**Kick-off: rack and pinion linear axis module**

A firm that rents automation kit to workshops, test labs and exhibition builders needs a rack and pinion linear axis. Each unit goes out to a new crew every few weeks, is driven hard and seldom gets its grease on time. Worn parts must be replaceable in the firm's own workshop with hand tools. We expect to build 200 a year, at a works cost below €1,200 each without the drive.

Targets:
- Stroke at least 700 mm. Longer strokes will be ordered later.
- Payload 100 kg, centred on the load face. Thrust 1,000 N at that face, both ways, with emergency stops up to 2,500 N.
- Life 8,000 h at full thrust and an average of 1 m/s.
- Sag at most 0.1 mm at mid-length under the payload, with the module held at its two ends.
- Position within 0.3 mm over the stroke, and travel smooth enough for dispensing.
- At most 1,100 x 270 x 260 mm without the drive, to fit the transport case, and at most 35 kg, for two people to lift.
- Indoor, horizontal use, among dust and some chips.

It must fit what the firm owns:
- Frames and accessories on a 45 mm grid, with slot-10 nuts.
- Tooling plates held by eight M8 screws: two rows 90 mm apart, at 22.5 and 92.5 mm each side of the middle.
- Geared motors with four M8 screws on a 100 mm circle and a 15 mm bore, 30 mm deep, keyed to DIN 6885.
- Controls preset to 138.2 mm per turn.

The firm adds motor, cables, limit switches and end buffers.

We have sheet metal, welding, turning, gear cutting, milling, grinding and assembly in house. Regular suppliers cover castings, mouldings, extrusions, forgings, heat treatment, coating and catalogue parts.

**Design reasoning**

**1. What the loads come to**

1,000 N at 1 m/s is 1 kW at the carriage. The preset of 138.2 mm per turn fixes a pitch circle of 44 mm, so the input needs 1,000 N x 0.022 m = 22 N m at 434 rpm. An emergency stop brings 55 N m. The moving weight is the payload, the carriage and a geared motor of perhaps 10 kg: about 1.2 kN.

**2. A beam on its narrow face**

An extruded aluminium section, 90 x 180 mm and 1,000 mm long, gives the 45 mm grid and the slots directly. About 28% of its rectangle is metal. Taken as evenly spread, that gives 0.28 x 90 x 180³/12 = 12 million mm⁴. At mid-span 1.2 kN then bends it by 1,200 x 1,000³/(48 x 70,000 x 12 million) = 0.03 mm.

Laid flat, the same beam would sag 0.12 mm and make the module 330 mm wide. Both miss. The next height on the grid, 225 mm, would make the module 275 mm high, which also misses.

**3. One rail on top, one on the far side**

Two size 20 rails could lie side by side on top, 45 mm apart. Instead one lies on top and the other on the far face, 67.5 mm above the underside. That puts about 127 mm of height between the guide centres, so the same give in the blocks tilts the load face about a third as much.

Each rail carries two HGH20CA blocks, 120 mm apart. The worst top block sees:
- 0.4 kN of weight, after the teeth's upward push
- 0.9 kN of pitching (1,000 N x 107 mm/120 mm)
- up to 0.6 kN from yaw, roll and side thrust

Rounded up to 2 kN, a rating of 17.75 kN for 50 km gives 50 x (17.75/2)³ = 35,000 km, or 9,700 h at 1 m/s.

**4. Helical teeth, facing up**

Twenty-two straight teeth of module 2 would give the 44 mm circle, but each meets the rack across its whole face at once. They would also travel 138.23 mm per turn. Controls preset to 138.2 mm would then be 0.17 mm out over the stroke and, with the other errors, miss the 0.3 mm target. Twenty-one teeth at a helix of 17.30° travel 21 x 2π/cos 17.30° = 138.20 mm, with the same standard cutter. With a 20 mm face the overlap is 20 x sin 17.30°/(2π) = 0.95, so load passes gradually from tooth to tooth. The price is 311 N of side thrust, besides 381 N of parting force.

Teeth facing down would catch fewer chips. Facing up, they let the carriage be lowered into mesh and lifted off again for repair. For a rental workshop that matters more.

**5. A pinion carried from one side**

A bearing on each side of the pinion would need another arm beside the beam, bored in line with the drive plate. An overhung pinion keeps both seats in one plate, bored in one set-up.

The bearings stand 29.5 mm apart, with the teeth 21 mm beyond the inner one. At full thrust, in the worse direction, the inner bearing takes 1.93 kN and the outer 0.87 kN.
- **Inner, 6204-2RS:** (13.5/1.93)³ million turns, about 13,000 h. It also locates the shaft.
- **Outer, 6002-2Z:** (5.85/0.87)³ million turns, about 11,600 h. It floats in its bore.
- **A second 6002 inside** would last about 1,100 h at the inner bearing's load.

The 6204 stands 11 mm out of the drive plate, in a boss close to the rack. Sunk flush with the plate, it would carry about 3.1 kN and have only 2.1 times static safety. An emergency stop needs 2.5. As placed, the bearings have 3.4 and 3.3.

The rack's front face is 15 mm from the drive plate. Boss, clamping gap and retainer use 13 mm, which leaves 2 mm.

**6. A carriage of three plates**

Top, drive and far plates are 20, 30 and 20 mm thick, in aluminium 6061-T6. In steel they would add about 12 kg and break the 35 kg limit. Castings would need patterns and still have every seat milled, which 200 a year and the cost aim don't favour.

Dowels locate the side plates. Their spacings differ, 110 mm on the drive side and 196 mm on the far side, so a crew can't swap the side plates.

**7. A mesh set by the rack**

The rack's screws have 0.7 mm of play each way: 0.5 mm in the 7 mm holes and 0.2 mm at the nuts. The rack is moved to suit the pinion, so the plates need no matched machining. Seven M6 screws at 10 N m clamp with about 8.3 kN each. At a friction of 0.15 they hold 8.7 kN, against 2.5 kN in a stop.

The rack ends in the middle of a tooth gap, 0.5 mm short of whole pitches, so racks can be butted on longer beams.

**8. A guard round the pinion**

Left open, the pinion could draw in fingers from both ends of the carriage and from below, where 15 mm lie between rack and drive plate. A guard folded from 2 mm steel sheet closes these ways, with a floor beside the rack and a wall 58 mm each side of the shaft. Its slits are 2 to 5 mm wide. Walls at the carriage's ends would hang up to 49 mm past the rack and leave a way in from below. At 58 mm they stay over the rack for the whole stroke.

A brush under each wall, held by a peg pressed into it, sweeps the teeth ahead of the pinion. Catalogue caps close the rail holes, where chips would settle too.

**Making**

- **Beam:** extruded 6063-T6, sawn to length. The die sets the section once, and longer strokes need only a longer cut.
- **Rack:** tempered 42CrMo4 bar, with back and seat ground, then drilled. Teeth are cut last. No quench follows to bow it.
- **Plates:** milled and black anodised. Bearing seats are bored from the inner face.
- **Shaft:** 42CrMo4, turned, keyways milled, all four diameters ground in one holding.
- **Pinion:** C45, turned, broached and hobbed soft. The teeth are hardened, then the bore is ground.
- **Bearing retainer:** 6061-T6, turned, drilled and countersunk.
- **Guard:** 2 mm steel sheet, cut, folded and zinc plated.
- **Bought:** rails and their caps, guide blocks, bearings, brushes, slot nuts, screws, dowels, key and circlip.

The module has no cables or hoses. Free slots take the firm's drag chain, switches and buffers.

**Assembly and service**

1. Slide in the top rail's nuts. Set the rail to a straightedge, tighten it, press in its caps, and slide on two blocks with their nipples outward.
2. Fit the side rail parallel within 0.03 mm, then its caps and blocks.
3. Press the 6204 on the shaft and both into the drive plate, then fit the retainer. Press on the 6002 from outside. Add key, warmed pinion and circlip, then screw on the guard and press in its brushes.
4. Dowel and screw the drive plate to the top plate.
5. Fit the rack, gauging its height over a pin in the teeth at each screw.
6. Lower the table into mesh, with the top block screws snug.
7. Fit the far plate, which squares the carriage, then tighten the top block screws. Grease blocks and teeth.

To change a pinion, remove the motor, the tooling, the far plate and the eight top block screws, lift the table off, and change its drive plate for the spare.

**Check against the brief**

| Target | Verdict |
|---|---|
| Stroke 700 mm | Met: 780 mm, with the carriage flush at either end and the pinion still 60 mm inside the rack |
| 100 kg, 1,000 N | Met by guides and bearings, as above; flanks of the unquenched rack to be worked out and tested |
| Stop at 2,500 N | Met by bearings (3.3 times 1,000 N) and rack screws; tooth roots and keys to be worked out, whole unit to be tested |
| 8,000 h | Not shown: rated life is 9,700 h for the guides and 11,600 h for the bearings, but assumes clean grease and no shocks, and the guides have little to spare: above 2.13 kN on a block they miss. Preload and a shock factor must enter their sum, and larger blocks follow if it fails; life in rental use and tooth wear to be tested |
| Sag 0.1 mm | Met: about 0.03 mm of beam bending |
| Position 0.3 mm | To be tested; 0.1 pitch error, 0.08 backlash, 0.02 from the rack's height and an estimated 0.05 give in the mesh add up to 0.25 mm. The pinion's own error comes on top, and 6 °C of warming stretches the steel rack by the other 0.05 mm. The firm must name its temperatures; a finer rack or a correction in the controls may be needed |
| Smooth travel | To be tested |
| Case size | Met: 1,000 x 240 x 230 mm, against 1,100 x 270 x 260 mm |
| 35 kg | Met: about 30 kg |
| Hand-tool repair | Missed for pinion and shaft bearings, which need a press; met for removing the carriage and changing blocks or rack. The drive plate is therefore supplied as a spare with shaft, bearings, pinion and guard fitted, and is changed whole with hand tools; it costs more than a pinion, and the rack must be gauged again. The miss stays open until the firm says whether this exchange will do |
| Firm's interfaces | Met: slots, load threads, gearbox threads, shaft and the controls' preset, at 138.20 mm per turn. The 5 mm input key isn't supplied |
| €1,200 | Not costed, which must be done for 200 a year before release; stock-cut plates, a rack without quenching and catalogue guides serve it |

**Open weak spots**

- Nothing on the module stops the carriage. Without the firm's buffers it runs off the rails, so a safe end to the travel is missed. A steel stop bolted to each end of the beam must catch it; the case leaves 50 mm for each. Its strength has to be worked out for the loaded carriage and the motor's rotor at top speed, and the firm has still to name both motor and speed. The model that follows doesn't have the stops, and they hold up its release.
- The teeth are open and face up, so chips can settle in them between passes. What a brush leaves behind is rolled in by the pinion. Fitness for dust and chips is thus unproven: it needs a trial, and a cover over the rack if the brushes fail.
- Above the top rail, between its two blocks, a gap of 12.5 mm stays open toward the pinion. It lies 87 mm in from either end of the carriage, but fingers can still get through. A strip under the top plate must close it before release; the model doesn't have one yet.
- The tempered rack is softer than the pinion and will probably wear first. Late greasing makes that worse. If the flank pressure proves too high for 8,000 h, the rack must be hardened.
- The drive doesn't lock itself, so the module is for horizontal use unless the motor has a brake.
- The drive plate has no centring register for the gearbox. The crew must let the shaft centre it before tightening its four screws. The firm has to be asked for its flange's register, so that the plate can be bored to suit.

design.py (build123d, millimetres) builds the pieces and their assembly, and ends with product, the parts list, where each made piece names the folder of its shop programs. Its other words: bodies: what moves as one, the first standing still; joins: how the copies of a body hold; joints: a tree, each at 0 in the pose drawn; flexible: thin and springy; couples: gears, screws, belts and cables; order: each copy with the way it comes from, and how far; show: about six seconds of the product at work; stands: false if it is held, hung or bolted down; mounted: what a wall, door or bench holds; comes_out: pulls right out; carries: the load of its use; yearly: how many are made in a year; spec: the ratings, loads, sizes and flows of such a product; tools: tool points with their payload; tolerances: datums, sizes and fits that matter, by piece. Part 1 of 2:

FILE: design.py
"""Rack and pinion bridge module on a 90 x 180 beam: one linear axis, sold without its motor."""

import math

from build123d import *


# Metric threads: pitch, tap drill, clearance hole, counterbore
PITCH = {4: 0.7, 5: 0.8, 6: 1.0, 8: 1.25}
TAP_DRILL = {4: 3.3, 5: 4.2, 6: 5.0, 8: 6.8}
CLEARANCE = {4: 4.5, 5: 5.5, 6: 6.6, 8: 9.0}
COUNTERBORE = {5: 10, 6: 11, 8: 14}
DRILL_POINT = 140
LEAD_IN = 0.5

# Beam: 45 series profile with slots of 10
BEAM_WIDTH, BEAM_HEIGHT, BEAM_LENGTH, BEAM_CORNER = 90, 180, 1000, 3
GRID = 45
SLOT_OPEN, SLOT_WIDTH, SLOT_FLOOR, SLOT_DEPTH = 10, 20.8, 12, 14
MOUTH_WIDTH, MOUTH_DEPTH = 12, 1
LIP_DEPTH, LIP_WIDTH, LIP_ROOT = 6, 3.2, 4
RELIEF_WIDTH, RELIEF_DEPTH = 18, 0.8
CHANNEL_CORE, CHANNEL_BOSS = 10.2, 17.6  # core size of M12
FLUTES, FLUTE_WIDTH, FLUTE_CIRCLE = 8, 2.2, 13.4
CELL_BORE, CELL_WALL, CELL_CORNER = 32, 2.4, 2.5
NOTCH_WIDTH, NOTCH_DEPTH = 3, 0.9
SIDE_CELL_SKIN, SIDE_CELL_NECK, SIDE_CELL_KNEE, SIDE_CELL_WIDTH = 3.6, 18.6, 10.6, 28.2
HOLLOW_SIZE, HOLLOW_WALL = 7, 2
DIE_RADIUS = 0.4

# Rails: HGR20 profile rail
RAIL_WIDTH, RAIL_HEIGHT, RAIL_FOOT, RAIL_WAIST = 20, 17.5, 4, 13.4
RAIL_HOLES, RAIL_PITCH, RAIL_HOLE, RAIL_CBORE, RAIL_CBORE_DEPTH = 17, 60, 6, 9.5, 8.5
RAIL_THREAD, RAIL_SCREW_LENGTH = 5, 20
RAIL_CAP, RAIL_CAP_HEIGHT = 9.52, 2.5  # a little tight in the counterbore
RACE_RADIUS, LOWER_RACE = 2, 11.3
TOP_RAIL_X, SIDE_RAIL_Z = -GRID / 2, 1.5 * GRID

# Guide blocks: HGH20CA
BLOCK_WIDTH, BLOCK_HEIGHT, BLOCK_SKIRT, BLOCK_BODY = 44, 30, 4.6, 50.5
BLOCK_HOLES_ACROSS, BLOCK_HOLES_ALONG, BLOCK_SPACING = 32, 36, 120
BLOCK_THREAD, BLOCK_THREAD_DEPTH, BLOCK_SCREW_LENGTH = 5, 6, 16
BLOCK_PAD, BLOCK_RECESS, BLOCK_GAP, BLOCK_ROOF = 10, 0.4, 0.6, 18.7
CAP_LENGTH, SEAL_LENGTH, CAP_INSET, SEAL_GAP = 9.5, 2.5, 0.4, 0.1
BALL, BALLS, RETURN_BORE, RETURN_OUT, RETURN_RISE = 3.97, 31, 4.3, 6.5, 2
STRIP_OUT, STRIP_IN, STRIP_HEIGHT = 14, 9.6, 1.2  # bottom seals
CAP_SCREW, CAP_SCREW_LENGTH, CAP_SCREW_HEAD, CAP_SCREW_HEAD_HEIGHT = 2.5, 12, 4.5, 2
CAP_SCREW_ACROSS, CAP_SCREW_Z = 36, 14.4
PORT, PORT_PITCH, PORT_Z, PORT_DEPTH = 6, 0.75, 24, 6
PLUG_HEAD, PLUG_HEAD_HEIGHT = 8, 2
SIDE_PORT, SIDE_PORT_DEPTH = 4, 1  # blind until the user pierces it
NIPPLE_HEX, NIPPLE_HEX_HEIGHT, NIPPLE_WAIST, NIPPLE_KNUCKLE = 8, 2.5, 6, 8
NIPPLE_ELBOW, NIPPLE_ANGLE = 6, 67.5
NIPPLE_NECK, NIPPLE_HEAD, NIPPLE_REACH = 4.6, 6.5, 9  # head to DIN 71412

# Slot nuts for slot 10, each with a spring ball that keeps it where it is put
NUT_LENGTH, NUT_NECK, NUT_WIDTH, NUT_SOLE = 20, 9.6, 19.5, 12.5
NUT_TOP, NUT_SHOULDER, NUT_BOTTOM = 1.5, 9, 12.5
NUT_BALL, NUT_BALL_AT = 4, 6.5

# Rack and pinion: a helical pair; the rack is right-handed, the pinion left-handed. The rated 138.2 mm a turn sets the pitch circle, 43.99, and the helix, 17.30 degrees
MODULE, PRESSURE_ANGLE, TURN_TRAVEL = 2, 20, 138.2
PITCH_RADIUS = TURN_TRAVEL / (2 * math.pi)
TEETH = 21
TOOTH_THINNING = 0.04  # on each of the two
RACK_ROOT_RADIUS, PINION_ROOT_RADIUS = 0.6, 1
TOOTH_PITCH = 2 * math.pi * PITCH_RADIUS / TEETH
HELIX = math.degrees(math.acos(math.pi * MODULE / TOOTH_PITCH))
SLANT, FLANK_SLOPE = math.tan(math.radians(HELIX)), math.tan(math.radians(PRESSURE_ANGLE)) / math.cos(math.radians(HELIX))
TIP_RADIUS, DEDENDUM = PITCH_RADIUS + MODULE, 1.25 * MODULE
RACK_SIZE, RACK_PITCHES, RACK_Z = 25, 137, 2.5 * GRID
RACK_JOINT = 0.5  # the rack ends in the middle of a gap, so much short of whole pitches, so that lengths can be joined
RACK_LENGTH = RACK_PITCHES * TOOTH_PITCH - RACK_JOINT
RACK_HOLES, RACK_HOLE_PITCH, RACK_THREAD = 7, 125, 6
RACK_HOLE, RACK_CBORE_DEPTH, RACK_SCREW_LENGTH = 7, 10, 25  # the play of holes and nuts, 0.7 each way, sets the mesh
RACK_PITCH_LINE, RACK_GAPS = RACK_SIZE / 2 - MODULE, RACK_PITCHES + 1
PINION_FACE, PINION_BORE, HUB_DIAMETER, HUB_LENGTH, HUB_RADIUS = 20, 18, 28, 4, 0.8
PINION_LENGTH = HUB_LENGTH + PINION_FACE

# Carriage
CARRIAGE_LENGTH, CARRIAGE_Y = 220, 443.5
TOP_THICK, DRIVE_THICK, FAR_THICK, DRIVE_GAP = 20, 30, 20, 40
DRIVE_HEIGHT, DRIVE_CORNER = 140, 50
FAR_HEIGHT, FAR_CORNER = 190, 15
JOINT_SCREWS, JOINT_PITCH, JOINT_THREAD = 4, 55, 8
JOINT_SCREW_LENGTH, JOINT_TAP_DEPTH, JOINT_DRILL_DEPTH = 25, 17, 21
SCREW_GRIP = 11  # plate left under each sunk head
DOWEL, DOWEL_LENGTH, DOWEL_HOLE_DEPTH, DOWEL_DRILL, DOWEL_DRILL_DEPTH = 6, 20, 12, 5.8, 13  # ISO 2338
DOWEL_PRESS, DOWEL_SLIP = 5.98, 6.02  # reamed for m6 pins: tight in the top plate, free in the side plates
DRIVE_DOWEL_SPACING, FAR_DOWEL_SPACING = 110, 196  # unlike, so that the side plates can't be swapped
DOWEL_SLOT_LENGTH, DOWEL_SLOT_WIDTH = 8, 6.03
LOAD_THREAD, LOAD_ROWS, LOAD_STATIONS = 8, (-52.5, 37.5), (-92.5, -22.5, 22.5, 92.5)
LOAD_TAP_DEPTH = 18
GEARBOX_THREAD, GEARBOX_CIRCLE, GEARBOX_HOLES = 8, 100, 4
GEARBOX_TAP_DEPTH, GEARBOX_DRILL_DEPTH = 18, 22

# Shaft and bearings: bore, outside, width, corner, ball, number of balls
# The bearings stand 29.5 apart and the teeth 21 beyond the inner one. In the worse direction, 1000 N of thrust put 1.93 kN on the 6204 and 0.87 kN on the 6002:
# loaded so at 1 m/s, they last 13,000 h and 11,600 h, and each bears three times as much in an emergency stop
OUTER_BEARING = (15, 32, 9, 0.3, 4.8, 9)  # 6002-2Z, floating, C 5.85 kN, C0 2.85 kN; greased for life behind bright shields
INNER_BEARING = (20, 47, 14, 1, 7.9, 8)  # 6204-2RS, locating, C 13.5 kN, C0 6.55 kN; takes the helix's 311 N of side thrust
BEARING_SEAL, BEARING_SEAL_INSET = 0.8, 0.5
SHAFT_END, SHAFT_OUT = 14.99, 30
OUTER_SEAT, INNER_SEAT, PINION_SEAT = 15.01, 20.01, 18.03  # 15 k6, 20 k6 and 18 r6: the pinion is 0.012 to 0.034 tight
SHOULDER, SHOULDER_LENGTH, COLLAR = 19, 2, 26
UNDERCUT_DEPTH, UNDERCUT_WIDTH, UNDERCUT_RAMP, UNDERCUT_RADIUS = 0.2, 2, 0.8, 0.4  # DIN 509 E 0.4 x 0.2
INPUT_KEY, INPUT_KEYWAY_DEPTH, INPUT_KEYWAY, INPUT_KEYWAY_START, KEYWAY_TEETH = 5, 3, 20, 5, 8  # DIN 6885
KEY, KEYWAY_DEPTH, HUB_KEYWAY_DEPTH, KEY_LENGTH, KEY_START = 6, 3.5, 2.8, 20, 2.5  # DIN 6885
KEYWAY_TIGHT = 0.03  # each keyway is P9, so much narrower than its key, for a load that reverses
CLIP_GROOVE, CLIP_GROOVE_WIDTH, CLIP_THICK, CLIP_BAND, CLIP_LUG = 17, 1.3, 1.2, 2.4, 3.9  # DIN 471 18 x 1.2
SHAFT_TAIL, CLIP_PLAY = 3, 0.2
BEARING_STAND, SEAT_RELIEF = 11, 2  # the 6204 stands so far out of the drive plate, in a boss beside the rack
RETAINER_DIAMETER, RETAINER_BORE, RETAINER_THICK = 72, 41, 4
RECESS_DIAMETER, RECESS_DEPTH, CLAMP_GAP = 47.3, 2, 0.2  # the retainer bears on the outer ring before it meets the boss
RETAINER_SCREWS, RETAINER_CIRCLE, RETAINER_THREAD, RETAINER_SCREW_LENGTH = 4, 60, 4, 12
SUNK_HEAD, SUNK_KEY = 8.96, 2.5  # ISO 10642 M4
RETAINER_TAP_DEPTH, RETAINER_DRILL_DEPTH = 10, 13

# Guard: one folded sheet round the pinion, measured from the shaft's axis. Its walls stay over the rack to both ends of the stroke
GUARD_SHEET, GUARD_HALF, GUARD_FLOOR, GUARD_GAP = 2, 58, -45, 2
GUARD_STAND = 2 * GUARD_SHEET  # walls and floor stand so far off the drive plate, which leaves room for the bends of the ears
EAR_OUT, EAR_TOP, EAR_HEIGHT = 76, 55, 50
GUARD_SCREWS_ACROSS, GUARD_SCREWS_UP = 136, (15, 45)
GUARD_THREAD, GUARD_SCREW_LENGTH, GUARD_TAP_DEPTH, GUARD_DRILL_DEPTH = 5, 10, 10, 13
BRUSH_WIDTH, BRUSH_LEG, BRUSH_ROOM, BRUSH_CLEAR = 3, 12, 5, 0.3
BRUSH_HOLE, BRUSH_PEG, BRUSH_PEG_AT = 3, 3.02, 9  # the peg is a little tight in the wall
GUARD_EDGE = MODULE - PITCH_RADIUS + BRUSH_ROOM  # the walls end so far over the rack's tips, for the brushes

# Bands on the sizes as drawn
END_BAND, OUTER_SEAT_BAND, INNER_SEAT_BAND, PINION_SEAT_BAND = [-0.007, 0.004], [-0.009, 0.002], [-0.008, 0.005], [-0.007, 0.004]  # g6, k6, k6, r6
HOUSING_BAND, KEYWAY_BAND = [-0.018, 0.007], [-0.012, 0.018]  # 47 K7; 5 P9 and 6 P9
DOWEL_BAND, DOWEL_SLOT_BAND = [-0.01, 0.008], [-0.01, 0.02]  # 6 F8, 6 E9
STACK_BAND = 0.03  # on each face that sets the play of the circlip or the grip on the locating bearing
JOINT_BAND, SEAT_FLAT, EDGE_SQUARE = 0.025, 0.02, 0.01  # place of block seats and top plate's edges; flatness of the seats; the edges square to them
MESH_BAND, RACK_HOLE_BAND, RACK_TOP_BAND = 0.05, 0.2, 0.05  # zones of the holes that set the height of pinion and rack; the rack's tips over its back

# Places that follow from the sizes
DRIVE_X, FAR_X = -BEAM_WIDTH / 2 - DRIVE_GAP, BEAM_WIDTH / 2 + BLOCK_HEIGHT
TOP_WIDTH, TOP_X = FAR_X - DRIVE_X, (FAR_X + DRIVE_X) / 2
LOAD_Z = BEAM_HEIGHT + BLOCK_HEIGHT + TOP_THICK
SHAFT_Z = RACK_Z + RACK_PITCH_LINE + PITCH_RADIUS
SHAFT_DROP = LOAD_Z - SHAFT_Z
BOSS_HEIGHT = BEARING_STAND - RECESS_DEPTH - CLAMP_GAP
SEAT_FLOOR = INNER_BEARING[2] - BEARING_STAND
COLLAR_FROM = SHAFT_OUT + OUTER_BEARING[2]
COLLAR_TO = SHAFT_OUT + DRIVE_THICK - SEAT_FLOOR
PINION_AT = COLLAR_TO + INNER_BEARING[2]
STEP_AT = PINION_AT - LEAD_IN  # under the bearing's ring, so that the hub meets the ring
CLIP_AT, SHAFT_LENGTH = PINION_AT + PINION_LENGTH + CLIP_PLAY, PINION_AT + PINION_LENGTH + SHAFT_TAIL
# Each keyway: middle, length, width, height of its floor over the axis
KEYWAYS = [(INPUT_KEYWAY_START + INPUT_KEYWAY / 2, INPUT_KEYWAY, INPUT_KEY - KEYWAY_TIGHT, OUTER_BEARING[0] / 2 - INPUT_KEYWAY_DEPTH),
           (PINION_AT + KEY_START + KEY_LENGTH / 2, KEY_LENGTH, KEY - KEYWAY_TIGHT, PINION_BORE / 2 - KEYWAY_DEPTH)]
KEY_AT, _, KEYWAY_WIDTH, KEY_FLOOR = KEYWAYS[1]


def row(count, pitch):
    """Evenly spaced stations, centred on 0."""
    return [(k - (count - 1) / 2) * pitch for k in range(count)]


def ring(count, diameter, start):
    """Evenly spaced points on a circle, the first at the angle start."""
    turns = [math.radians(start + 360 * k / count) for k in range(count)]
    return [(diameter / 2 * math.cos(a), diameter / 2 * math.sin(a)) for a in turns]


def both_sides(half):
    """An outline that is symmetric about the vertical axis, counter-clockwise from its right half."""
    return [*half, *[(-u, v) for u, v in reversed(half)]]


BLOCK_HOLES = [(u, v + b) for b in row(2, BLOCK_SPACING) for v in row(2, BLOCK_HOLES_ALONG) for u in row(2, BLOCK_HOLES_ACROSS)]
TOP_BLOCK_HOLES = [(TOP_RAIL_X - TOP_X + u, v) for u, v in BLOCK_HOLES]
FAR_BLOCK_HOLES = [(v, SIDE_RAIL_Z - LOAD_Z + u) for u, v in BLOCK_HOLES]
LOAD_HOLES = [(x - TOP_X, y) for x in LOAD_ROWS for y in LOAD_STATIONS]
JOINT_HOLES = [(u, -TOP_THICK / 2) for u in row(JOINT_SCREWS, JOINT_PITCH)]
DRIVE_DOWELS = [(u, -TOP_THICK / 2) for u in row(2, DRIVE_DOWEL_SPACING)]
FAR_DOWELS = [(u, -TOP_THICK / 2) for u in row(2, FAR_DOWEL_SPACING)]
GEARBOX_POINTS = [(u, v - SHAFT_DROP) for u, v in ring(GEARBOX_HOLES, GEARBOX_CIRCLE, 45)]
RETAINER_POINTS = ring(RETAINER_SCREWS, RETAINER_CIRCLE, 0)
RETAINER_HOLES = [(u, v - SHAFT_DROP) for u, v in RETAINER_POINTS]
GUARD_POINTS = [(u, v) for u in row(2, GUARD_SCREWS_ACROSS) for v in GUARD_SCREWS_UP]
GUARD_HOLES = [(u, v - SHAFT_DROP) for u, v in GUARD_POINTS]


def point_length(diameter):
    return diameter / 2 / math.tan(math.radians(DRILL_POINT / 2))


def blind_hole(diameter, depth, drill, drill_depth, lead_in=0):
    """A tapped or reamed hole down -z, with the drilled hole and its point below."""
    mouth = [(diameter / 2 + lead_in, 0), (diameter / 2, -lead_in)] if lead_in else [(diameter / 2, 0)]
    with BuildPart() as hole:
        with BuildSketch(Plane.XZ):
            Polygon((0, 0), *mouth, (diameter / 2, -depth), (drill / 2, -depth), (drill / 2, -drill_depth), (0, -drill_depth - point_length(drill)), align=None)
        revolve(axis=Axis.Z)
    return hole.part


# ---------------------------------------------------------------- beam


def slot_outline():
    """A T-slot with hooked lips, below a face that lies on the horizontal axis."""
    hook = SLOT_OPEN / 2 + LIP_WIDTH
    knee = SLOT_DEPTH - (SLOT_WIDTH - SLOT_FLOOR) / 2
    with BuildSketch() as slot:
        Polygon(*both_sides([(SLOT_FLOOR / 2, -SLOT_DEPTH), (SLOT_WIDTH / 2, -knee), (SLOT_WIDTH / 2, -LIP_ROOT), (hook, -LIP_ROOT), (hook, -LIP_DEPTH),
                             (SLOT_OPEN / 2, -LIP_DEPTH), (SLOT_OPEN / 2, -MOUTH_DEPTH), (MOUTH_WIDTH / 2, -MOUTH_DEPTH), (MOUTH_WIDTH / 2, 1)]), align=None)
        fillet(slot.vertices().filter_by(lambda v: v.Y < -LIP_DEPTH - 1), CELL_CORNER)
        fillet(slot.vertices().filter_by(lambda v: -LIP_DEPTH - 1 < v.Y < 0), DIE_RADIUS)
    return slot.sketch


def side_cell_outline():
    """The cell between two slots, and the relief in the face over it."""
    shoulder = SIDE_CELL_KNEE + (SIDE_CELL_WIDTH - SIDE_CELL_NECK) / 2
    with BuildSketch() as cell:
        Polygon(*both_sides([(SIDE_CELL_WIDTH / 2, -GRID), (SIDE_CELL_WIDTH / 2, -shoulder), (SIDE_CELL_NECK / 2, -SIDE_CELL_KNEE), (SIDE_CELL_NECK / 2, -SIDE_CELL_SKIN)]), align=None)
        with Locations((0, -GRID)):
            Circle(CELL_BORE / 2 + CELL_WALL, mode=Mode.SUBTRACT)
        fillet(cell.vertices().filter_by(lambda v: abs(v.X) > 1), CELL_CORNER)
        RectangleRounded(RELIEF_WIDTH, 2 * RELIEF_DEPTH, DIE_RADIUS)
    return cell.sketch


def waist_cell_outline():
    """The cell between two round ones."""
    with BuildSketch() as cell:
        Rectangle(SIDE_CELL_WIDTH, GRID)
        with GridLocations(0, GRID, 1, 2):
            Circle(CELL_BORE / 2 + CELL_WALL, mode=Mode.SUBTRACT)
        fillet(cell.vertices().filter_by(lambda v: abs(v.X) > 1), CELL_CORNER)
    return cell.sketch


def fluted_outline(bore, flutes, width, circle):
    """A round hole with evenly spaced flutes."""
    with BuildSketch() as hole:
        Circle(bore / 2)
        with PolarLocations(circle / 4, flutes, 180 / flutes):
            RectangleRounded(circle / 2, width, DIE_RADIUS)
    return hole.sketch


def round_the_beam(across, up):
    """Places on all four faces, looking outward: stations across the narrow faces and up the tall ones."""
    return [Location((0, 0, 0), (0, 0, turn)) * Location((u, out / 2))
            for turn, out, stations in ((0, BEAM_HEIGHT, across), (180, BEAM_HEIGHT, across), (90, BEAM_WIDTH, up), (270, BEAM_WIDTH, up)) for u in stations]


def beam_section():
    columns, rows = BEAM_WIDTH // GRID, BEAM_HEIGHT // GRID
    slot, side_cell, waist_cell = slot_outline(), side_cell_outline(), waist_cell_outline()
    round_cell = fluted_outline(CELL_BORE, 4, NOTCH_WIDTH, CELL_BORE + 2 * NOTCH_DEPTH)
    channel = fluted_outline(CHANNEL_CORE, FLUTES, FLUTE_WIDTH, FLUTE_CIRCLE)
    with BuildSketch() as section:
        RectangleRounded(BEAM_WIDTH, BEAM_HEIGHT, BEAM_CORNER)
        with Locations(*round_the_beam(row(columns, GRID), row(rows, GRID))):
            add(slot, mode=Mode.SUBTRACT)
        with Locations(*round_the_beam(row(columns - 1, GRID), row(rows - 1, GRID))):
            add(side_cell, mode=Mode.SUBTRACT)
        with GridLocations(0, GRID, 1, rows - 1):
            add(round_cell, mode=Mode.SUBTRACT)
        with GridLocations(0, GRID, 1, rows - 2):
            add(waist_cell, mode=Mode.SUBTRACT)
        with GridLocations(GRID, GRID, columns, rows):
            Circle(CHANNEL_BOSS / 2)
            add(channel, mode=Mode.SUBTRACT)
        with GridLocations(BEAM_WIDTH - 2 * HOLLOW_WALL - HOLLOW_SIZE, BEAM_HEIGHT - 2 * HOLLOW_WALL - HOLLOW_SIZE, 2, 2):
            RectangleRounded(HOLLOW_SIZE, HOLLOW_SIZE, BEAM_CORNER - HOLLOW_WALL, mode=Mode.SUBTRACT)
    return section.sketch


def make_beam():
    section = beam_section()
    with BuildPart() as beam:
        with BuildSketch(Plane.XZ.offset(-BEAM_LENGTH / 2)):
            add(section)
        extrude(amount=BEAM_LENGTH)
    return beam.part


def make_slot_nut(thread):
    """A sliding block for slot 10; z = 0 is the beam's face. Its ball bears on the slot's floor and lifts it against the lips."""
    # Ball and spring are of a piece with the nut
    with BuildPart() as nut:
        with BuildSketch(Plane.XZ):
            Polygon(*both_sides([(NUT_SOLE / 2, -NUT_BOTTOM), (NUT_WIDTH / 2, -NUT_SHOULDER), (NUT_WIDTH / 2, -LIP_DEPTH), (NUT_NECK / 2, -LIP_DEPTH), (NUT_NECK / 2, -NUT_TOP)]), align=None)
        extrude(amount=NUT_LENGTH / 2, both=True)
        chamfer(nut.edges().filter_by(Axis.Z).filter_by(lambda e: abs(e.center().X) < NUT_WIDTH / 2 - 1), LEAD_IN)
        Hole(thread / 2, SLOT_DEPTH)
        with Locations((0, NUT_BALL_AT, (CHANNEL_BOSS + NUT_BALL - GRID) / 2)):
            Sphere(NUT_BALL / 2, rotation=(90, 0, 0))
    return nut.part


# ---------------------------------------------------------------- rails and guide blocks (z = 0 is the rail's base)


def rail_section():
    half, waist = RAIL_WIDTH / 2, RAIL_WAIST / 2
    with BuildSketch() as section:
        with BuildLine():
            Polyline((0, 0), (half, 0), (half, RAIL_FOOT), (waist, RAIL_FOOT + half - waist), (waist, LOWER_RACE + RACE_RADIUS - half + waist), (half - RACE_RADIUS, LOWER_RACE))
            RadiusArc((half - RACE_RADIUS, LOWER_RACE), (half, LOWER_RACE + RACE_RADIUS), RACE_RADIUS)
            Line((half, LOWER_RACE + RACE_RADIUS), (half, RAIL_HEIGHT - RACE_RADIUS))
            RadiusArc((half, RAIL_HEIGHT - RACE_RADIUS), (half - RACE_RADIUS, RAIL_HEIGHT), RACE_RADIUS)
            Line((half - RACE_RADIUS, RAIL_HEIGHT), (0, RAIL_HEIGHT))
            mirror(about=Plane.YZ)
        make_face()
    return section.sketch


def make_rail():
    section = rail_section()
    with BuildPart() as rail:
        with BuildSketch(Plane.XZ.offset(-BEAM_LENGTH / 2)):
            add(section)
        extrude(amount=BEAM_LENGTH)
        with Locations(*[(0, y, RAIL_HEIGHT) for y in row(RAIL_HOLES, RAIL_PITCH)]):
            CounterBoreHole(RAIL_HOLE / 2, RAIL_CBORE / 2, RAIL_CBORE_DEPTH, RAIL_HEIGHT)
    return rail.part


def make_rail_cap():
    """Closes the hole over a rail screw; z = 0 is the rail's top."""
    with BuildPart() as cap:
        Cylinder(RAIL_CAP / 2, RAIL_CAP_HEIGHT, align=(Align.CENTER, Align.CENTER, Align.MAX))
    return cap.part


# Each of the four ball circuits: its loaded row and its return row, as (across, up)
CIRCUITS = [((side * RAIL_WIDTH / 2, z), (side * (RAIL_WIDTH / 2 + RETURN_OUT), z + rise))
            for side in (-1, 1) for z, rise in ((RAIL_HEIGHT, RETURN_RISE), (LOWER_RACE, -RETURN_RISE))]
TURN_RADIUS = math.hypot(RETURN_OUT, RETURN_RISE) / 2
CIRCUIT_PLACES = [Location(((a[0] + b[0]) / 2, 0, (a[1] + b[1]) / 2), (0, -math.degrees(math.atan2(b[1] - a[1], b[0] - a[0])), 0)) for a, b in CIRCUITS]
CHANNEL_WIDTH = RAIL_WIDTH + 2 * BLOCK_GAP
CAP_SCREW_POINTS = [(u, CAP_SCREW_Z) for u in row(2, CAP_SCREW_ACROSS)]
ON_BASE = (Align.CENTER, Align.MIN)


def make_guide_block():
    with BuildPart() as block:
        with BuildSketch(Plane.XZ) as section:
            with Locations((0, BLOCK_SKIRT)):
                Rectangle(BLOCK_WIDTH, BLOCK_HEIGHT - BLOCK_SKIRT, align=ON_BASE)
            chamfer(section.vertices(), 2 * LEAD_IN)
            with Locations((0, BLOCK_HEIGHT)):
                Rectangle(BLOCK_HOLES_ACROSS - BLOCK_PAD, 2 * BLOCK_RECESS, mode=Mode.SUBTRACT)
            Rectangle(CHANNEL_WIDTH, BLOCK_ROOF, align=ON_BASE, mode=Mode.SUBTRACT)
            Rectangle(2 * STRIP_OUT, BLOCK_SKIRT + STRIP_HEIGHT, align=ON_BASE, mode=Mode.SUBTRACT)
            with Locations(*[loaded for loaded, _ in CIRCUITS]):
                Circle(RACE_RADIUS, mode=Mode.SUBTRACT)
            with Locations(*[back for _, back in CIRCUITS]):
                Circle(RETURN_BORE / 2, mode=Mode.SUBTRACT)
        extrude(amount=BLOCK_BODY / 2, both=True)
        with Locations((0, 0, BLOCK_HEIGHT)):
            with GridLocations(BLOCK_HOLES_ACROSS, BLOCK_HOLES_ALONG, 2, 2):
                Hole(BLOCK_THREAD / 2, BLOCK_THREAD_DEPTH + 1)
        with Locations(Plane.XZ.offset(BLOCK_BODY / 2), Plane.XZ.offset(-BLOCK_BODY / 2)):
            with Locations(*CAP_SCREW_POINTS):
                Cylinder(CAP_SCREW / 2, CAP_SCREW_LENGTH, mode=Mode.SUBTRACT)
    return block.part


def cap_outline():
    with BuildSketch() as outline:
        with Locations((0, BLOCK_SKIRT)):
            RectangleRounded(BLOCK_WIDTH - 2 * CAP_INSET, BLOCK_HEIGHT - BLOCK_SKIRT - CAP_INSET, 2 * LEAD_IN, align=ON_BASE)
    return outline.sketch


def make_end_cap():
    """Turns the balls from the loaded rows into the return bores; y = 0 lies on the block's body."""
    outline = cap_outline()
    with BuildPart() as cap:
        with BuildSketch(Plane.XZ):
            add(outline)
            Rectangle(CHANNEL_WIDTH, RAIL_HEIGHT + BLOCK_GAP, align=ON_BASE, mode=Mode.SUBTRACT)
        extrude(amount=CAP_LENGTH)
        with Locations(*CIRCUIT_PLACES):
            Torus(TURN_RADIUS, RETURN_BORE / 2, rotation=(0, 0, 90), mode=Mode.SUBTRACT)
        with Locations(Plane.XZ.offset(CAP_LENGTH)):
            with Locations((0, PORT_Z)):
                Hole(PORT / 2, PORT_DEPTH)
            with Locations(*CAP_SCREW_POINTS):
                CounterBoreHole(CAP_SCREW / 2 + 0.1, CAP_SCREW_HEAD / 2 + 0.1, CAP_SCREW_HEAD_HEIGHT, CAP_LENGTH)
        with Locations(*[Location((side * (BLOCK_WIDTH / 2 - CAP_INSET), -CAP_LENGTH / 2, PORT_Z), (0, side * 90, 0)) for side in (-1, 1)]):
            Hole(SIDE_PORT / 2, SIDE_PORT_DEPTH)
    return cap.part


def make_end_seal():
    """A wiper that follows the rail's section; y = 0 lies on the end cap."""
    # Rubber on a steel carrier, with lips that touch the rail: here one piece, just clear of it
    outline, rail = cap_outline(), offset(rail_section(), SEAL_GAP, kind=Kind.INTERSECTION)
    with BuildPart() as seal:
        with BuildSketch(Plane.XZ):
            add(outline)
            add(rail, mode=Mode.SUBTRACT)
            with Locations((0, PORT_Z)):
                Circle(PORT / 2, mode=Mode.SUBTRACT)
        extrude(amount=SEAL_LENGTH)
    return seal.part


def make_ball_circuit():
    # The balls of one endless row stand as one piece
    with BuildLine() as track:
        Line((TURN_RADIUS, -BLOCK_BODY / 2), (TURN_RADIUS, BLOCK_BODY / 2))
        CenterArc((0, BLOCK_BODY / 2), TURN_RADIUS, 0, 180)
        Line((-TURN_RADIUS, BLOCK_BODY / 2), (-TURN_RADIUS, -BLOCK_BODY / 2))
        CenterArc((0, -BLOCK_BODY / 2), TURN_RADIUS, 180, 180)
    with BuildPart() as balls:
        with Locations(*[track.wire() @ (k / BALLS) for k in range(BALLS)]):
            Sphere(BALL / 2)
    return balls.part


def make_ball_retainer():
    """Keeps the two upper rows in the block when it is off the rail."""
    with BuildPart() as retainer:
        with Locations((0, 0, BLOCK_ROOF)):
            Box(RAIL_WIDTH - 2 * RACE_RADIUS, BLOCK_BODY, BLOCK_ROOF - RAIL_HEIGHT - BLOCK_GAP / 2, align=(Align.CENTER, Align.CENTER, Align.MAX))
    return retainer.part


def make_bottom_seal():
    """Wipes the rail's foot; its rib keeps the lower row in the block."""
    # Its lip stands clear of the rail
    rib, top = LOWER_RACE - RACE_RADIUS - SEAL_GAP, BLOCK_SKIRT + STRIP_HEIGHT
    with BuildPart() as seal:
        with BuildSketch(Plane.XZ):
            Polygon((STRIP_IN, BLOCK_SKIRT), (STRIP_OUT, BLOCK_SKIRT), (STRIP_OUT, top), (CHANNEL_WIDTH / 2, top), (CHANNEL_WIDTH / 2, rib), (STRIP_IN, rib), align=None)
        extrude(amount=BLOCK_BODY / 2, both=True)
    return seal.part


def make_cap_screw():
    with BuildPart() as screw:
        Cylinder(CAP_SCREW_HEAD / 2, CAP_SCREW_HEAD_HEIGHT, align=(Align.CENTER, Align.CENTER, Align.MAX))
        Cylinder(CAP_SCREW / 2, CAP_SCREW_HEAD_HEIGHT + CAP_SCREW_LENGTH, align=(Align.CENTER, Align.CENTER, Align.MAX))
    return screw.part


def make_grease_nipple():
    """Angled, M6; z = 0 lies on the end seal."""
    with BuildPart() as nipple:
        with BuildSketch():
            RegularPolygon(NIPPLE_HEX / 2, 6, major_radius=False)
        extrude(amount=NIPPLE_HEX_HEIGHT)
        Cylinder(NIPPLE_WAIST / 2, NIPPLE_ELBOW, align=(Align.CENTER, Align.CENTER, Align.MIN))
        with Locations((0, 0, NIPPLE_ELBOW)):
            Sphere(NIPPLE_KNUCKLE / 2)
        Cylinder(PORT / 2, PORT_DEPTH, align=(Align.CENTER, Align.CENTER, Align.MAX))
        with Locations(Location((0, 0, NIPPLE_ELBOW), (0, NIPPLE_ANGLE, 0))):
            Cylinder(NIPPLE_NECK / 2, NIPPLE_REACH, align=(Align.CENTER, Align.CENTER, Align.MIN))
            with Locations((0, 0, NIPPLE_REACH)):
                Sphere(NIPPLE_HEAD / 2, arc_size2=55, align=None)
    return nipple.part


def make_port_plug():
    # Shuts the grease port at the block's inner end
    with BuildPart() as plug:
        Cylinder(PORT / 2, PORT_DEPTH, align=(Align.CENTER, Align.CENTER, Align.MAX))
        Cylinder(PLUG_HEAD / 2, PLUG_HEAD_HEIGHT, align=(Align.CENTER, Align.CENTER, Align.MIN))
        chamfer(plug.edges().sort_by(Axis.Z)[-1], LEAD_IN)
        with BuildSketch(Plane.XY.offset(PLUG_HEAD_HEIGHT)):
            RegularPolygon(PORT / 4, 6, major_radius=False)
        extrude(amount=-PORT / 2, mode=Mode.SUBTRACT)
    return plug.part


# ---------------------------------------------------------------- rack and pinion


def make_rack():
    """The gaps run across the bar at the helix angle, toward -y as x grows."""
    gap = TOOTH_PITCH / 4 + TOOTH_THINNING / 2
    with BuildSketch() as tooth_gap:
        Polygon(*both_sides([(gap - DEDENDUM * FLANK_SLOPE, -DEDENDUM), (gap + DEDENDUM * FLANK_SLOPE, DEDENDUM)]), align=None)
        fillet(tooth_gap.vertices().group_by(Axis.Y)[0], RACK_ROOT_RADIUS)
    with BuildPart() as rack:
        Box(RACK_SIZE, RACK_LENGTH, RACK_SIZE)
        with BuildSketch(Plane.YZ.offset(-RACK_SIZE)):
            with Locations(*[(y + RACK_SIZE * SLANT, RACK_PITCH_LINE) for y in row(RACK_GAPS, TOOTH_PITCH)]):
                add(tooth_gap.sketch)
        extrude(amount=3 * RACK_SIZE, dir=(1, -SLANT, 0), mode=Mode.SUBTRACT)
        with Locations(*[Location((-RACK_SIZE / 2, y, 0), (0, -90, 0)) for y in row(RACK_HOLES, RACK_HOLE_PITCH)]):
            CounterBoreHole(RACK_HOLE / 2, COUNTERBORE[RACK_THREAD] / 2, RACK_CBORE_DEPTH, RACK_SIZE)
    return rack.part


def pinion_gap():
    """One tooth gap about +x, in the plane of rotation, with involute flanks."""
    pressure = math.atan(FLANK_SLOPE)
    base, root, beyond = PITCH_RADIUS * math.cos(pressure), PITCH_RADIUS - DEDENDUM, PITCH_RADIUS + DEDENDUM
    at_base = (TOOTH_PITCH / 4 + TOOTH_THINNING / 2) / PITCH_RADIUS - (math.tan(pressure) - pressure)
    polar = lambda r, a: (r * math.cos(a), r * math.sin(a))
    rolls = [math.sqrt((beyond / base) ** 2 - 1) * k / 7 for k in range(8)]
    flank = [polar(base * math.hypot(1, t), at_base + t - math.atan(t)) for t in rolls]
    with BuildSketch() as gap:
        with BuildLine():
            Line(polar(root, at_base), flank[0])
            Spline(*flank)
            mirror(about=Plane.XZ)
            Line(flank[-1], (flank[-1][0], -flank[-1][1]))
            ThreePointArc(polar(root, at_base), (root, 0), polar(root, -at_base))
        make_face()
        fillet(gap.vertices().group_by(Axis.X)[0], PINION_ROOT_RADIUS)
    return gap.sketch


def make_pinion():
    """z = 0 is the end of the hub, which bears on the locating bearing. The keyway lies toward +x, under a tooth at the middle of the face."""
    # The flanks are crowned 0.015 along the face, so that they don't bear on an edge: drawn without it
    bore, hub, tip = PINION_BORE / 2, HUB_DIAMETER / 2, TIP_RADIUS
    run = PINION_FACE + 2 * LEAD_IN
    twist = -math.degrees(run * SLANT / PITCH_RADIUS)
    gap = Solid.extrude_linear_with_rotation(pinion_gap().face(), (0, 0, 0), (0, 0, run), twist)
    with BuildPart() as pinion:
        with BuildSketch(Plane.XZ) as blank:
            Polygon((bore, 0), (hub, 0), (hub, HUB_LENGTH), (tip, HUB_LENGTH), (tip, PINION_LENGTH), (bore, PINION_LENGTH), align=None)
            chamfer(blank.vertices().filter_by(lambda v: not (bore + 1 < v.X < tip - 1 and v.Y > 1)), LEAD_IN)
            fillet(blank.vertices().sort_by_distance((hub, HUB_LENGTH))[0], HUB_RADIUS)
        revolve(axis=Axis.Z)
        with Locations((0, 0, HUB_LENGTH - LEAD_IN)):
            with PolarLocations(0, TEETH, 180 / TEETH - twist / 2):
                add(gap, mode=Mode.SUBTRACT)
        Box(bore + HUB_KEYWAY_DEPTH, KEYWAY_WIDTH, PINION_LENGTH, align=(Align.MIN, Align.CENTER, Align.MIN), mode=Mode.SUBTRACT)
    return pinion.part


def undercut(seat, shoulder, way):
    """From a ground seat into the relief at its shoulder, as (radius, z); the seat lies on the side way."""
    floor = seat / 2 - UNDERCUT_DEPTH
    return [(seat / 2, shoulder + way * UNDERCUT_WIDTH), (floor, shoulder + way * (UNDERCUT_WIDTH - UNDERCUT_RAMP)), (floor, shoulder)]


def make_shaft():
    """z = 0 is the input end (15 g6, keyway to DIN 6885); both keyways lie toward +x."""
    end, seat, groove, collar_at = SHAFT_END / 2, PINION_SEAT / 2, CLIP_GROOVE / 2, COLLAR_FROM + SHOULDER_LENGTH
    reliefs = [undercut(OUTER_SEAT, COLLAR_FROM, -1), undercut(INNER_SEAT, COLLAR_TO, 1), undercut(PINION_SEAT, STEP_AT, 1)]
    with BuildPart() as shaft:
        with BuildSketch(Plane.XZ) as profile:
            Polygon((0, 0), (end, 0), (end, SHAFT_OUT), (OUTER_SEAT / 2, SHAFT_OUT), *reliefs[0], (SHOULDER / 2, COLLAR_FROM), (SHOULDER / 2, collar_at),
                    (COLLAR / 2, collar_at), (COLLAR / 2, COLLAR_TO), *reversed(reliefs[1]), (INNER_SEAT / 2, STEP_AT), *reversed(reliefs[2]),
                    (seat, CLIP_AT), (groove, CLIP_AT), (groove, CLIP_AT + CLIP_GROOVE_WIDTH), (seat, CLIP_AT + CLIP_GROOVE_WIDTH), (seat, SHAFT_LENGTH), (0, SHAFT_LENGTH), align=None)
            corners = lambda *points: [profile.vertices().sort_by_distance(point)[0] for point in points]
            chamfer(corners((end, 0), (COLLAR / 2, collar_at), (INNER_SEAT / 2, STEP_AT), (seat, SHAFT_LENGTH)), LEAD_IN)
            fillet(corners((SHOULDER / 2, collar_at), *[relief[-1] for relief in reliefs]), UNDERCUT_RADIUS)
        revolve(axis=Axis.Z)
        for middle, length, width, floor in KEYWAYS:
            with BuildSketch(Plane.YZ.offset(floor)):
                with Locations((0, middle)):
                    SlotOverall(length, width, rotation=90)
            extrude(amount=width, mode=Mode.SUBTRACT)
    return shaft.part


def make_bearing_retainer():
    """z = 0 faces the drive plate's boss. The recess goes over the locating bearing and clamps its outer ring; the screws are sunk, to pass the rack."""
    bore, rim, recess = RETAINER_BORE / 2, RETAINER_DIAMETER / 2, RECESS_DIAMETER / 2
    with BuildPart() as retainer:
        with BuildSketch(Plane.XZ) as profile:
            Polygon((recess, 0), (rim, 0), (rim, RETAINER_THICK), (bore, RETAINER_THICK), (bore, RECESS_DEPTH), (recess, RECESS_DEPTH), align=None)
            chamfer(profile.vertices().filter_by(lambda v: v.X > rim - 1 or v.Y < 1), LEAD_IN)
        revolve(axis=Axis.Z)
        with Locations(*[(u, v, RETAINER_THICK) for u, v in RETAINER_POINTS]):
            CounterSinkHole(CLEARANCE[RETAINER_THREAD] / 2, SUNK_HEAD / 2, RETAINER_THICK, 90)
    return retainer.part


def make_bearing_ring(sizes, inner):
    """One ring of a deep groove ball bearing that is shut on both sides."""
    # Balls and cage are of a piece with the inner ring, the seals or shields with the outer
    bore, outside, width, corner, ball, count = sizes
    pitch = (bore + outside) / 4
    land = 0.3 * ball
    with BuildPart() as race:
        with BuildSketch(Plane.XZ) as section:
            low, high = (bore / 2, pitch - land) if inner else (pitch + land, outside / 2)
            with Locations((low, 0)):
                Rectangle(high - low, width, align=(Align.MIN, Align.MIN))
            chamfer(section.vertices().group_by(Axis.X)[0 if inner else -1], corner)
            with Locations((pitch, width / 2)):
                Circle(ball / 2 + (-0.1 if inner else 0.02), mode=Mode.SUBTRACT)
                if inner:
                    Rectangle(land, ball / 2)
                else:
                    with Locations(*[(SEAL_GAP, v) for v in row(2, width - 2 * BEARING_SEAL_INSET - BEARING_SEAL)]):
                        Rectangle(2 * land, BEARING_SEAL)
        revolve(axis=Axis.Z)
        if inner:
            with Locations((0, 0, width / 2)):
                with PolarLocations(pitch, count):
                    Sphere(ball / 2)
    return race.part


def make_key():
    with BuildPart() as key:
        with BuildSketch(Plane.YZ):
            SlotOverall(KEY_LENGTH, KEY, rotation=90)
        extrude(amount=KEY)
    return key.part


def make_circlip():
    """DIN 471: an eccentric band with two eyed lugs."""
    inner = CLIP_GROOVE / 2
    with BuildPart() as clip:
        with BuildSketch():
            with Locations((-CLIP_BAND / 5, 0)):
                Circle(inner + 0.8 * CLIP_BAND)
            with Locations((inner + CLIP_LUG / 2 - LEAD_IN, 0)):
                RectangleRounded(CLIP_LUG + 2 * LEAD_IN, 2.5 * CLIP_LUG, CLIP_LUG / 3)
            Circle(inner, mode=Mode.SUBTRACT)
            Rectangle(CLIP_GROOVE, CLIP_LUG / 2, align=(Align.MIN, Align.CENTER), mode=Mode.SUBTRACT)
            with Locations(*[(inner + CLIP_LUG / 2, v) for v in row(2, 1.5 * CLIP_LUG)]):
                Circle(CLIP_LUG / 4, mode=Mode.SUBTRACT)
        extrude(amount=CLIP_THICK)
    return clip.part


# ---------------------------------------------------------------- carriage plates


def make_top_plate():
    """z = 0 is the load face. The side plates are screwed and dowelled to the long edges."""
    tapped = blind_hole(JOINT_THREAD, JOINT_TAP_DEPTH, TAP_DRILL[JOINT_THREAD], JOINT_DRILL_DEPTH)
    reamed = blind_hole(DOWEL_PRESS, DOWEL_LENGTH / 2, DOWEL_DRILL, DOWEL_DRILL_DEPTH, LEAD_IN)
    with BuildPart() as plate:
        Box(TOP_WIDTH, CARRIAGE_LENGTH, TOP_THICK, align=(Align.CENTER, Align.CENTER, Align.MAX))
        with Locations(*TOP_BLOCK_HOLES):  # pattern of two HGH20CA blocks
            CounterBoreHole(CLEARANCE[BLOCK_THREAD] / 2, COUNTERBORE[BLOCK_THREAD] / 2, TOP_THICK - SCREW_GRIP, TOP_THICK)
        with Locations(*LOAD_HOLES):  # drilled through, tapped from the load face
            CounterBoreHole(TAP_DRILL[LOAD_THREAD] / 2, LOAD_THREAD / 2, LOAD_TAP_DEPTH, TOP_THICK)
        for side, dowels in ((-1, DRIVE_DOWELS), (1, FAR_DOWELS)):
            with Locations(Plane((side * TOP_WIDTH / 2, 0, 0), (0, side, 0), (side, 0, 0))):
                with Locations(*JOINT_HOLES):
                    add(tapped, mode=Mode.SUBTRACT)
                with Locations(*dowels):
                    add(reamed, mode=Mode.SUBTRACT)
    return plate.part


def side_plate_outline(height, corner):
    """From the middle of the top edge down, with both lower corners cut away."""
    half = CARRIAGE_LENGTH / 2
    return both_sides([(half - corner, -height), (half, corner - height), (half, 0)])


def side_plate(height, corner, thick, dowels):
    """What both side plates share; z = 0 is the inner face. One dowel locates in a hole, the other levels the plate in a slot."""
    reamed = blind_hole(DOWEL_SLIP, DOWEL_HOLE_DEPTH, DOWEL_DRILL, DOWEL_DRILL_DEPTH, LEAD_IN)
    with BuildPart() as plate:
        with BuildSketch():
            Polygon(*side_plate_outline(height, corner), align=None)
        extrude(amount=thick)
        with Locations(*[(u, v, thick) for u, v in JOINT_HOLES]):
            CounterBoreHole(CLEARANCE[JOINT_THREAD] / 2, COUNTERBORE[JOINT_THREAD] / 2, thick - SCREW_GRIP, thick)
        with Locations(Location((*dowels[0], 0), (180, 0, 0))):
            add(reamed, mode=Mode.SUBTRACT)
        with BuildSketch():
            with Locations(dowels[1]):
                SlotOverall(DOWEL_SLOT_LENGTH, DOWEL_SLOT_WIDTH)
        extrude(amount=DOWEL_HOLE_DEPTH, mode=Mode.SUBTRACT)
        chamfer(plate.edges(Select.LAST).group_by(Axis.Z)[0], LEAD_IN)
    return plate.part


def make_drive_plate():
    """A boss on the inner face carries the locating bearing out to the rack."""
    blank = side_plate(DRIVE_HEIGHT, DRIVE_CORNER, DRIVE_THICK, DRIVE_DOWELS)
    tapped = blind_hole(RETAINER_THREAD, RETAINER_TAP_DEPTH, TAP_DRILL[RETAINER_THREAD], RETAINER_DRILL_DEPTH)
    guard_hole = blind_hole(GUARD_THREAD, GUARD_TAP_DEPTH, TAP_DRILL[GUARD_THREAD], GUARD_DRILL_DEPTH)
    flange_hole = blind_hole(GEARBOX_THREAD, GEARBOX_TAP_DEPTH, TAP_DRILL[GEARBOX_THREAD], GEARBOX_DRILL_DEPTH)
    inner, relief, outer = INNER_BEARING[1] / 2, RETAINER_BORE / 2, OUTER_BEARING[1] / 2
    with BuildPart() as plate:
        add(blank)
        with Locations((0, -SHAFT_DROP)):
            Cylinder(RETAINER_DIAMETER / 2, BOSS_HEIGHT, align=(Align.CENTER, Align.CENTER, Align.MAX))
        with BuildSketch(Plane.XZ.offset(SHAFT_DROP)):  # seats of the 6204 (47 K7) and the 6002 (32 JS7)
            Polygon((0, -BOSS_HEIGHT), (inner + LEAD_IN, -BOSS_HEIGHT), (inner, LEAD_IN - BOSS_HEIGHT), (inner, SEAT_FLOOR), (relief, SEAT_FLOOR), (relief, SEAT_FLOOR + SEAT_RELIEF),
                    (outer, SEAT_FLOOR + SEAT_RELIEF), (outer, DRIVE_THICK - LEAD_IN), (outer + LEAD_IN, DRIVE_THICK), (0, DRIVE_THICK), align=None)
        revolve(axis=Axis((0, -SHAFT_DROP, 0), (0, 0, 1)), mode=Mode.SUBTRACT)
        with Locations(*[(u, v, DRIVE_THICK) for u, v in GEARBOX_POINTS]):  # gearbox flange, PCD 100
            add(flange_hole, mode=Mode.SUBTRACT)
        with Locations(*[Location((u, v, -BOSS_HEIGHT), (180, 0, 0)) for u, v in RETAINER_HOLES]):
            add(tapped, mode=Mode.SUBTRACT)
        with Locations(*[Location((u, v, 0), (180, 0, 0)) for u, v in GUARD_HOLES]):
            add(guard_hole, mode=Mode.SUBTRACT)
    return plate.part


def make_far_plate():
    blank = side_plate(FAR_HEIGHT, FAR_CORNER, FAR_THICK, FAR_DOWELS)
    with BuildPart() as plate:
        add(blank)
        with Locations(*[(u, v, FAR_THICK) for u, v in FAR_BLOCK_HOLES]):  # pattern of two HGH20CA blocks
            CounterBoreHole(CLEARANCE[BLOCK_THREAD] / 2, COUNTERBORE[BLOCK_THREAD] / 2, FAR_THICK - SCREW_GRIP, FAR_THICK)
    return plate.part


# ---------------------------------------------------------------- guard


def make_guard():
    """Keeps fingers off the pinion. z = 0 lies on the drive plate, y = 0 is level with the shaft."""
    outer, inner, top = GUARD_HALF, GUARD_HALF - GUARD_SHEET, SHAFT_DROP - TOP_THICK - GUARD_GAP
    with BuildPart() as ear:
        with BuildSketch(Plane.XZ.offset(-EAR_TOP)) as fold:
            Polygon((inner, 0), (EAR_OUT, 0), (EAR_OUT, GUARD_SHEET), (outer, GUARD_SHEET), (outer, 2 * GUARD_STAND), (inner, 2 * GUARD_STAND), align=None)
            fillet(fold.vertices().sort_by_distance((inner, 0))[0], 2 * GUARD_SHEET)
            fillet(fold.vertices().sort_by_distance((outer, GUARD_SHEET))[0], GUARD_SHEET)
        extrude(amount=EAR_HEIGHT)
    with BuildPart() as guard:
        with BuildSketch(Plane.XY.offset(GUARD_STAND)) as trough:
            Polygon(*both_sides([(outer, GUARD_FLOOR), (outer, top), (inner, top), (inner, GUARD_FLOOR + GUARD_SHEET)]), align=None)
            fillet(trough.vertices().group_by(Axis.Y)[0], 2 * GUARD_SHEET)
            fillet(trough.vertices().group_by(Axis.Y)[1], GUARD_SHEET)
        extrude(amount=DRIVE_GAP - GUARD_GAP - GUARD_STAND)
        with Locations((0, GUARD_EDGE, DRIVE_GAP - RACK_SIZE - GUARD_GAP)):  # room for the rack
            Box(3 * GUARD_HALF, 2 * GUARD_HALF, DRIVE_GAP, align=(Align.CENTER, Align.MAX, Align.MIN), mode=Mode.SUBTRACT)
        add(ear.part)
        mirror(ear.part, about=Plane.YZ)
        with Locations((0, GUARD_EDGE + BRUSH_PEG_AT, DRIVE_GAP - (RACK_SIZE + GUARD_GAP) / 2)):  # through both walls, for the brushes
            Cylinder(BRUSH_HOLE / 2, 3 * GUARD_HALF, rotation=(0, 90, 0), mode=Mode.SUBTRACT)
        with Locations(*[(u, v, GUARD_SHEET) for u, v in GUARD_POINTS]):
            Hole(CLEARANCE[GUARD_THREAD] / 2, GUARD_SHEET)
    return guard.part


def make_brush():
    """Lies under the lower edge of a guard wall, which is y = 0, with its leg on the wall's outer face, toward +x."""
    # The bristles reach the foot of the teeth: drawn just clear of the tips
    half, wall, low = BRUSH_WIDTH / 2, GUARD_SHEET / 2, BRUSH_CLEAR - BRUSH_ROOM
    with BuildPart() as brush:
        with BuildSketch():
            Polygon((-half, low), (half, low), (half, -GUARD_SHEET), (3 * wall, -GUARD_SHEET), (3 * wall, BRUSH_LEG), (wall, BRUSH_LEG), (wall, 0), (-half, 0), align=None)
        extrude(amount=(RACK_SIZE - GUARD_GAP) / 2, both=True)
        with Locations((0, BRUSH_PEG_AT, 0)):
            Cylinder(BRUSH_PEG / 2, GUARD_SHEET, rotation=(0, 90, 0))
    return brush.part


# ---------------------------------------------------------------- standard fasteners

CAP_HEADS = {5: (8.5, 4), 6: (10, 5), 8: (13, 6)}  # ISO 4762: head diameter, key


def make_screw(thread, length):
    head, key = CAP_HEADS[thread]
    with BuildPart() as screw:
        Cylinder(head / 2, thread, align=(Align.CENTER, Align.CENTER, Align.MIN))
        Cylinder(thread / 2, length, align=(Align.CENTER, Align.CENTER, Align.MAX))
        ends = screw.edges().filter_by(GeomType.CIRCLE).sort_by(Axis.Z)
        chamfer([ends[0], ends[-1]], LEAD_IN)
        with BuildSketch(Plane.XY.offset(thread)):
            RegularPolygon(key / 2, 6, major_radius=False)
        extrude(amount=-0.55 * thread, mode=Mode.SUBTRACT)
    return screw.part


def make_retainer_screw():
    """ISO 10642; z = 0 is the top of the head."""
    shank, tip = RETAINER_THREAD / 2, -RETAINER_SCREW_LENGTH
    with BuildPart() as screw:
        with BuildSketch(Plane.XZ):
            Polygon((0, tip), (shank - LEAD_IN, tip), (shank, tip + LEAD_IN), (shank, shank - SUNK_HEAD / 2), (SUNK_HEAD / 2, 0), (0, 0), align=None)
        revolve(axis=Axis.Z)
        with BuildSketch():
            RegularPolygon(SUNK_KEY / 2, 6, major_radius=False)
        extrude(amount=-0.45 * RETAINER_THREAD, mode=Mode.SUBTRACT)
    return screw.part


def make_dowel():
    with BuildPart() as dowel:
        Cylinder(DOWEL / 2, DOWEL_LENGTH, align=(Align.CENTER, Align.CENTER, Align.MIN))
        chamfer(dowel.edges().filter_by(GeomType.CIRCLE), LEAD_IN)
    return dowel.part

# ---------------------------------------------------------------- where everything sits

MIDDLE = BEAM_LENGTH / 2
RAIL_SEATS = [Location((TOP_RAIL_X, MIDDLE, BEAM_HEIGHT)), Location((BEAM_WIDTH / 2, MIDDLE, SIDE_RAIL_Z), (0, 90, 0))]
RAIL_FIXINGS = [seat * Location((0, y, 0)) for seat in RAIL_SEATS for y in row(RAIL_HOLES, RAIL_PITCH)]
RACK_FIXINGS = [Location((-BEAM_WIDTH / 2, MIDDLE + y, RACK_Z), (0, -90, 0)) for y in row(RACK_HOLES, RACK_HOLE_PITCH)]

# The two blocks of a rail stand back to back, nipples outward
HALF_TURN = Location((0, 0, 0), (0, 0, 180))
BLOCKS = [seat * Location((0, CARRIAGE_Y - MIDDLE + y, 0), (0, 0, 180 * (y > 0))) for seat in RAIL_SEATS for y in row(2, BLOCK_SPACING)]
BLOCK_ENDS = [end for block in BLOCKS for end in (block, block * HALF_TURN)]
CAP_FACE = BLOCK_BODY / 2 + CAP_LENGTH
PORT_MOUTH = Location((0, -CAP_FACE - SEAL_LENGTH, PORT_Z), (90, 0, 0))

TOP = Location((TOP_X, CARRIAGE_Y, LOAD_Z))
DRIVE = Plane((DRIVE_X, CARRIAGE_Y, LOAD_Z), (0, -1, 0), (-1, 0, 0)).location
FAR = Plane((FAR_X, CARRIAGE_Y, LOAD_Z), (0, 1, 0), (1, 0, 0)).location
RETAINER = DRIVE * Location((0, -SHAFT_DROP, -BOSS_HEIGHT - CLAMP_GAP), (180, 0, 0))
GUARD = Plane((DRIVE_X, CARRIAGE_Y, SHAFT_Z), (0, 1, 0), (1, 0, 0)).location
BRUSHES = [GUARD * Location((u, GUARD_EDGE, DRIVE_GAP - (RACK_SIZE + GUARD_GAP) / 2), (0, 180 * (u < 0), 0)) for u in row(2, 2 * GUARD_HALF - GUARD_SHEET)]
RACK_X, INPUT_X = -(BEAM_WIDTH + RACK_SIZE) / 2, DRIVE_X - DRIVE_THICK - SHAFT_OUT

# The shaft is turned so that a tooth of the pinion stands in a gap of the rack, at the middle of its face
MESH_X = INPUT_X + PINION_AT + HUB_LENGTH + PINION_FACE / 2
OFF_GAP = math.remainder(CARRIAGE_Y - MIDDLE + RACK_PITCHES * TOOTH_PITCH / 2 + (MESH_X - RACK_X) * SLANT, TOOTH_PITCH)
KEYWAY_TURN = math.pi - KEYWAY_TEETH * 2 * math.pi / TEETH - OFF_GAP / PITCH_RADIUS
KEYWAY_WAY = (0, -math.sin(KEYWAY_TURN), math.cos(KEYWAY_TURN))
SHAFT = Plane((INPUT_X, CARRIAGE_Y, SHAFT_Z), KEYWAY_WAY, (1, 0, 0)).location

if __name__ == "__main__":
    rail, rail_nut, rack_nut = make_rail(), make_slot_nut(RAIL_THREAD), make_slot_nut(RACK_THREAD)
    rail_screw, rack_screw = make_screw(RAIL_THREAD, RAIL_SCREW_LENGTH), make_screw(RACK_THREAD, RACK_SCREW_LENGTH)
    block_screw, joint_screw, dowel = make_screw(BLOCK_THREAD, BLOCK_SCREW_LENGTH), make_screw(JOINT_THREAD, JOINT_SCREW_LENGTH), make_dowel()
    retainer_screw, guard_screw = make_retainer_screw(), make_screw(GUARD_THREAD, GUARD_SCREW_LENGTH)
    rail_cap, brush = make_rail_cap(), make_brush()
    guide_block, end_cap, end_seal, balls = make_guide_block(), make_end_cap(), make_end_seal(), make_ball_circuit()
    ball_retainer, bottom_seal, cap_screw, nipple, plug = make_ball_retainer(), make_bottom_seal(), make_cap_screw(), make_grease_nipple(), make_port_plug()
    assembly = Compound(children=[
        Location((0, MIDDLE, BEAM_HEIGHT / 2)) * make_beam(),  # Beam-1
        *[seat * rail for seat in RAIL_SEATS],  # Rail
        *[place * rail_nut for place in RAIL_FIXINGS],  # Rail slot nut
        *[place * Location((0, 0, RAIL_HEIGHT - RAIL_CBORE_DEPTH)) * rail_screw for place in RAIL_FIXINGS],  # Rail screw
        *[place * Location((0, 0, RAIL_HEIGHT)) * rail_cap for place in RAIL_FIXINGS],  # Rail cap
        Location((RACK_X, MIDDLE, RACK_Z)) * make_rack(),  # Rack-1
        *[place * rack_nut for place in RACK_FIXINGS],  # Rack slot nut
        *[place * Location((0, 0, RACK_SIZE - RACK_CBORE_DEPTH)) * rack_screw for place in RACK_FIXINGS],  # Rack screw
        *[block * guide_block for block in BLOCKS],  # Guide block
        *[end * Location((0, -BLOCK_BODY / 2, 0)) * end_cap for end in BLOCK_ENDS],  # End cap
        *[end * Location((0, -CAP_FACE, 0)) * end_seal for end in BLOCK_ENDS],  # End seal
        *[block * place * balls for block in BLOCKS for place in CIRCUIT_PLACES],  # Ball circuit
        *[block * ball_retainer for block in BLOCKS],  # Ball retainer
        *[end * bottom_seal for end in BLOCK_ENDS],  # Bottom seal
        *[end * Location((u, -CAP_FACE, v), (90, 0, 0)) * cap_screw for end in BLOCK_ENDS for u, v in CAP_SCREW_POINTS],  # End cap screw
        *[block * PORT_MOUTH * nipple for block in BLOCKS],  # Grease nipple
        *[block * HALF_TURN * PORT_MOUTH * plug for block in BLOCKS],  # Port plug
        TOP * make_top_plate(),  # Top plate-1
        DRIVE * make_drive_plate(),  # Drive plate-1
        FAR * make_far_plate(),  # Far plate-1
        *[TOP * Location((u, v, SCREW_GRIP - TOP_THICK)) * block_screw for u, v in TOP_BLOCK_HOLES],  # Block screw
        *[FAR * Location((u, v, SCREW_GRIP)) * block_screw for u, v in FAR_BLOCK_HOLES],  # Block screw
        *[side * Location((u, v, SCREW_GRIP)) * joint_screw for side in (DRIVE, FAR) for u, v in JOINT_HOLES],  # Plate screw
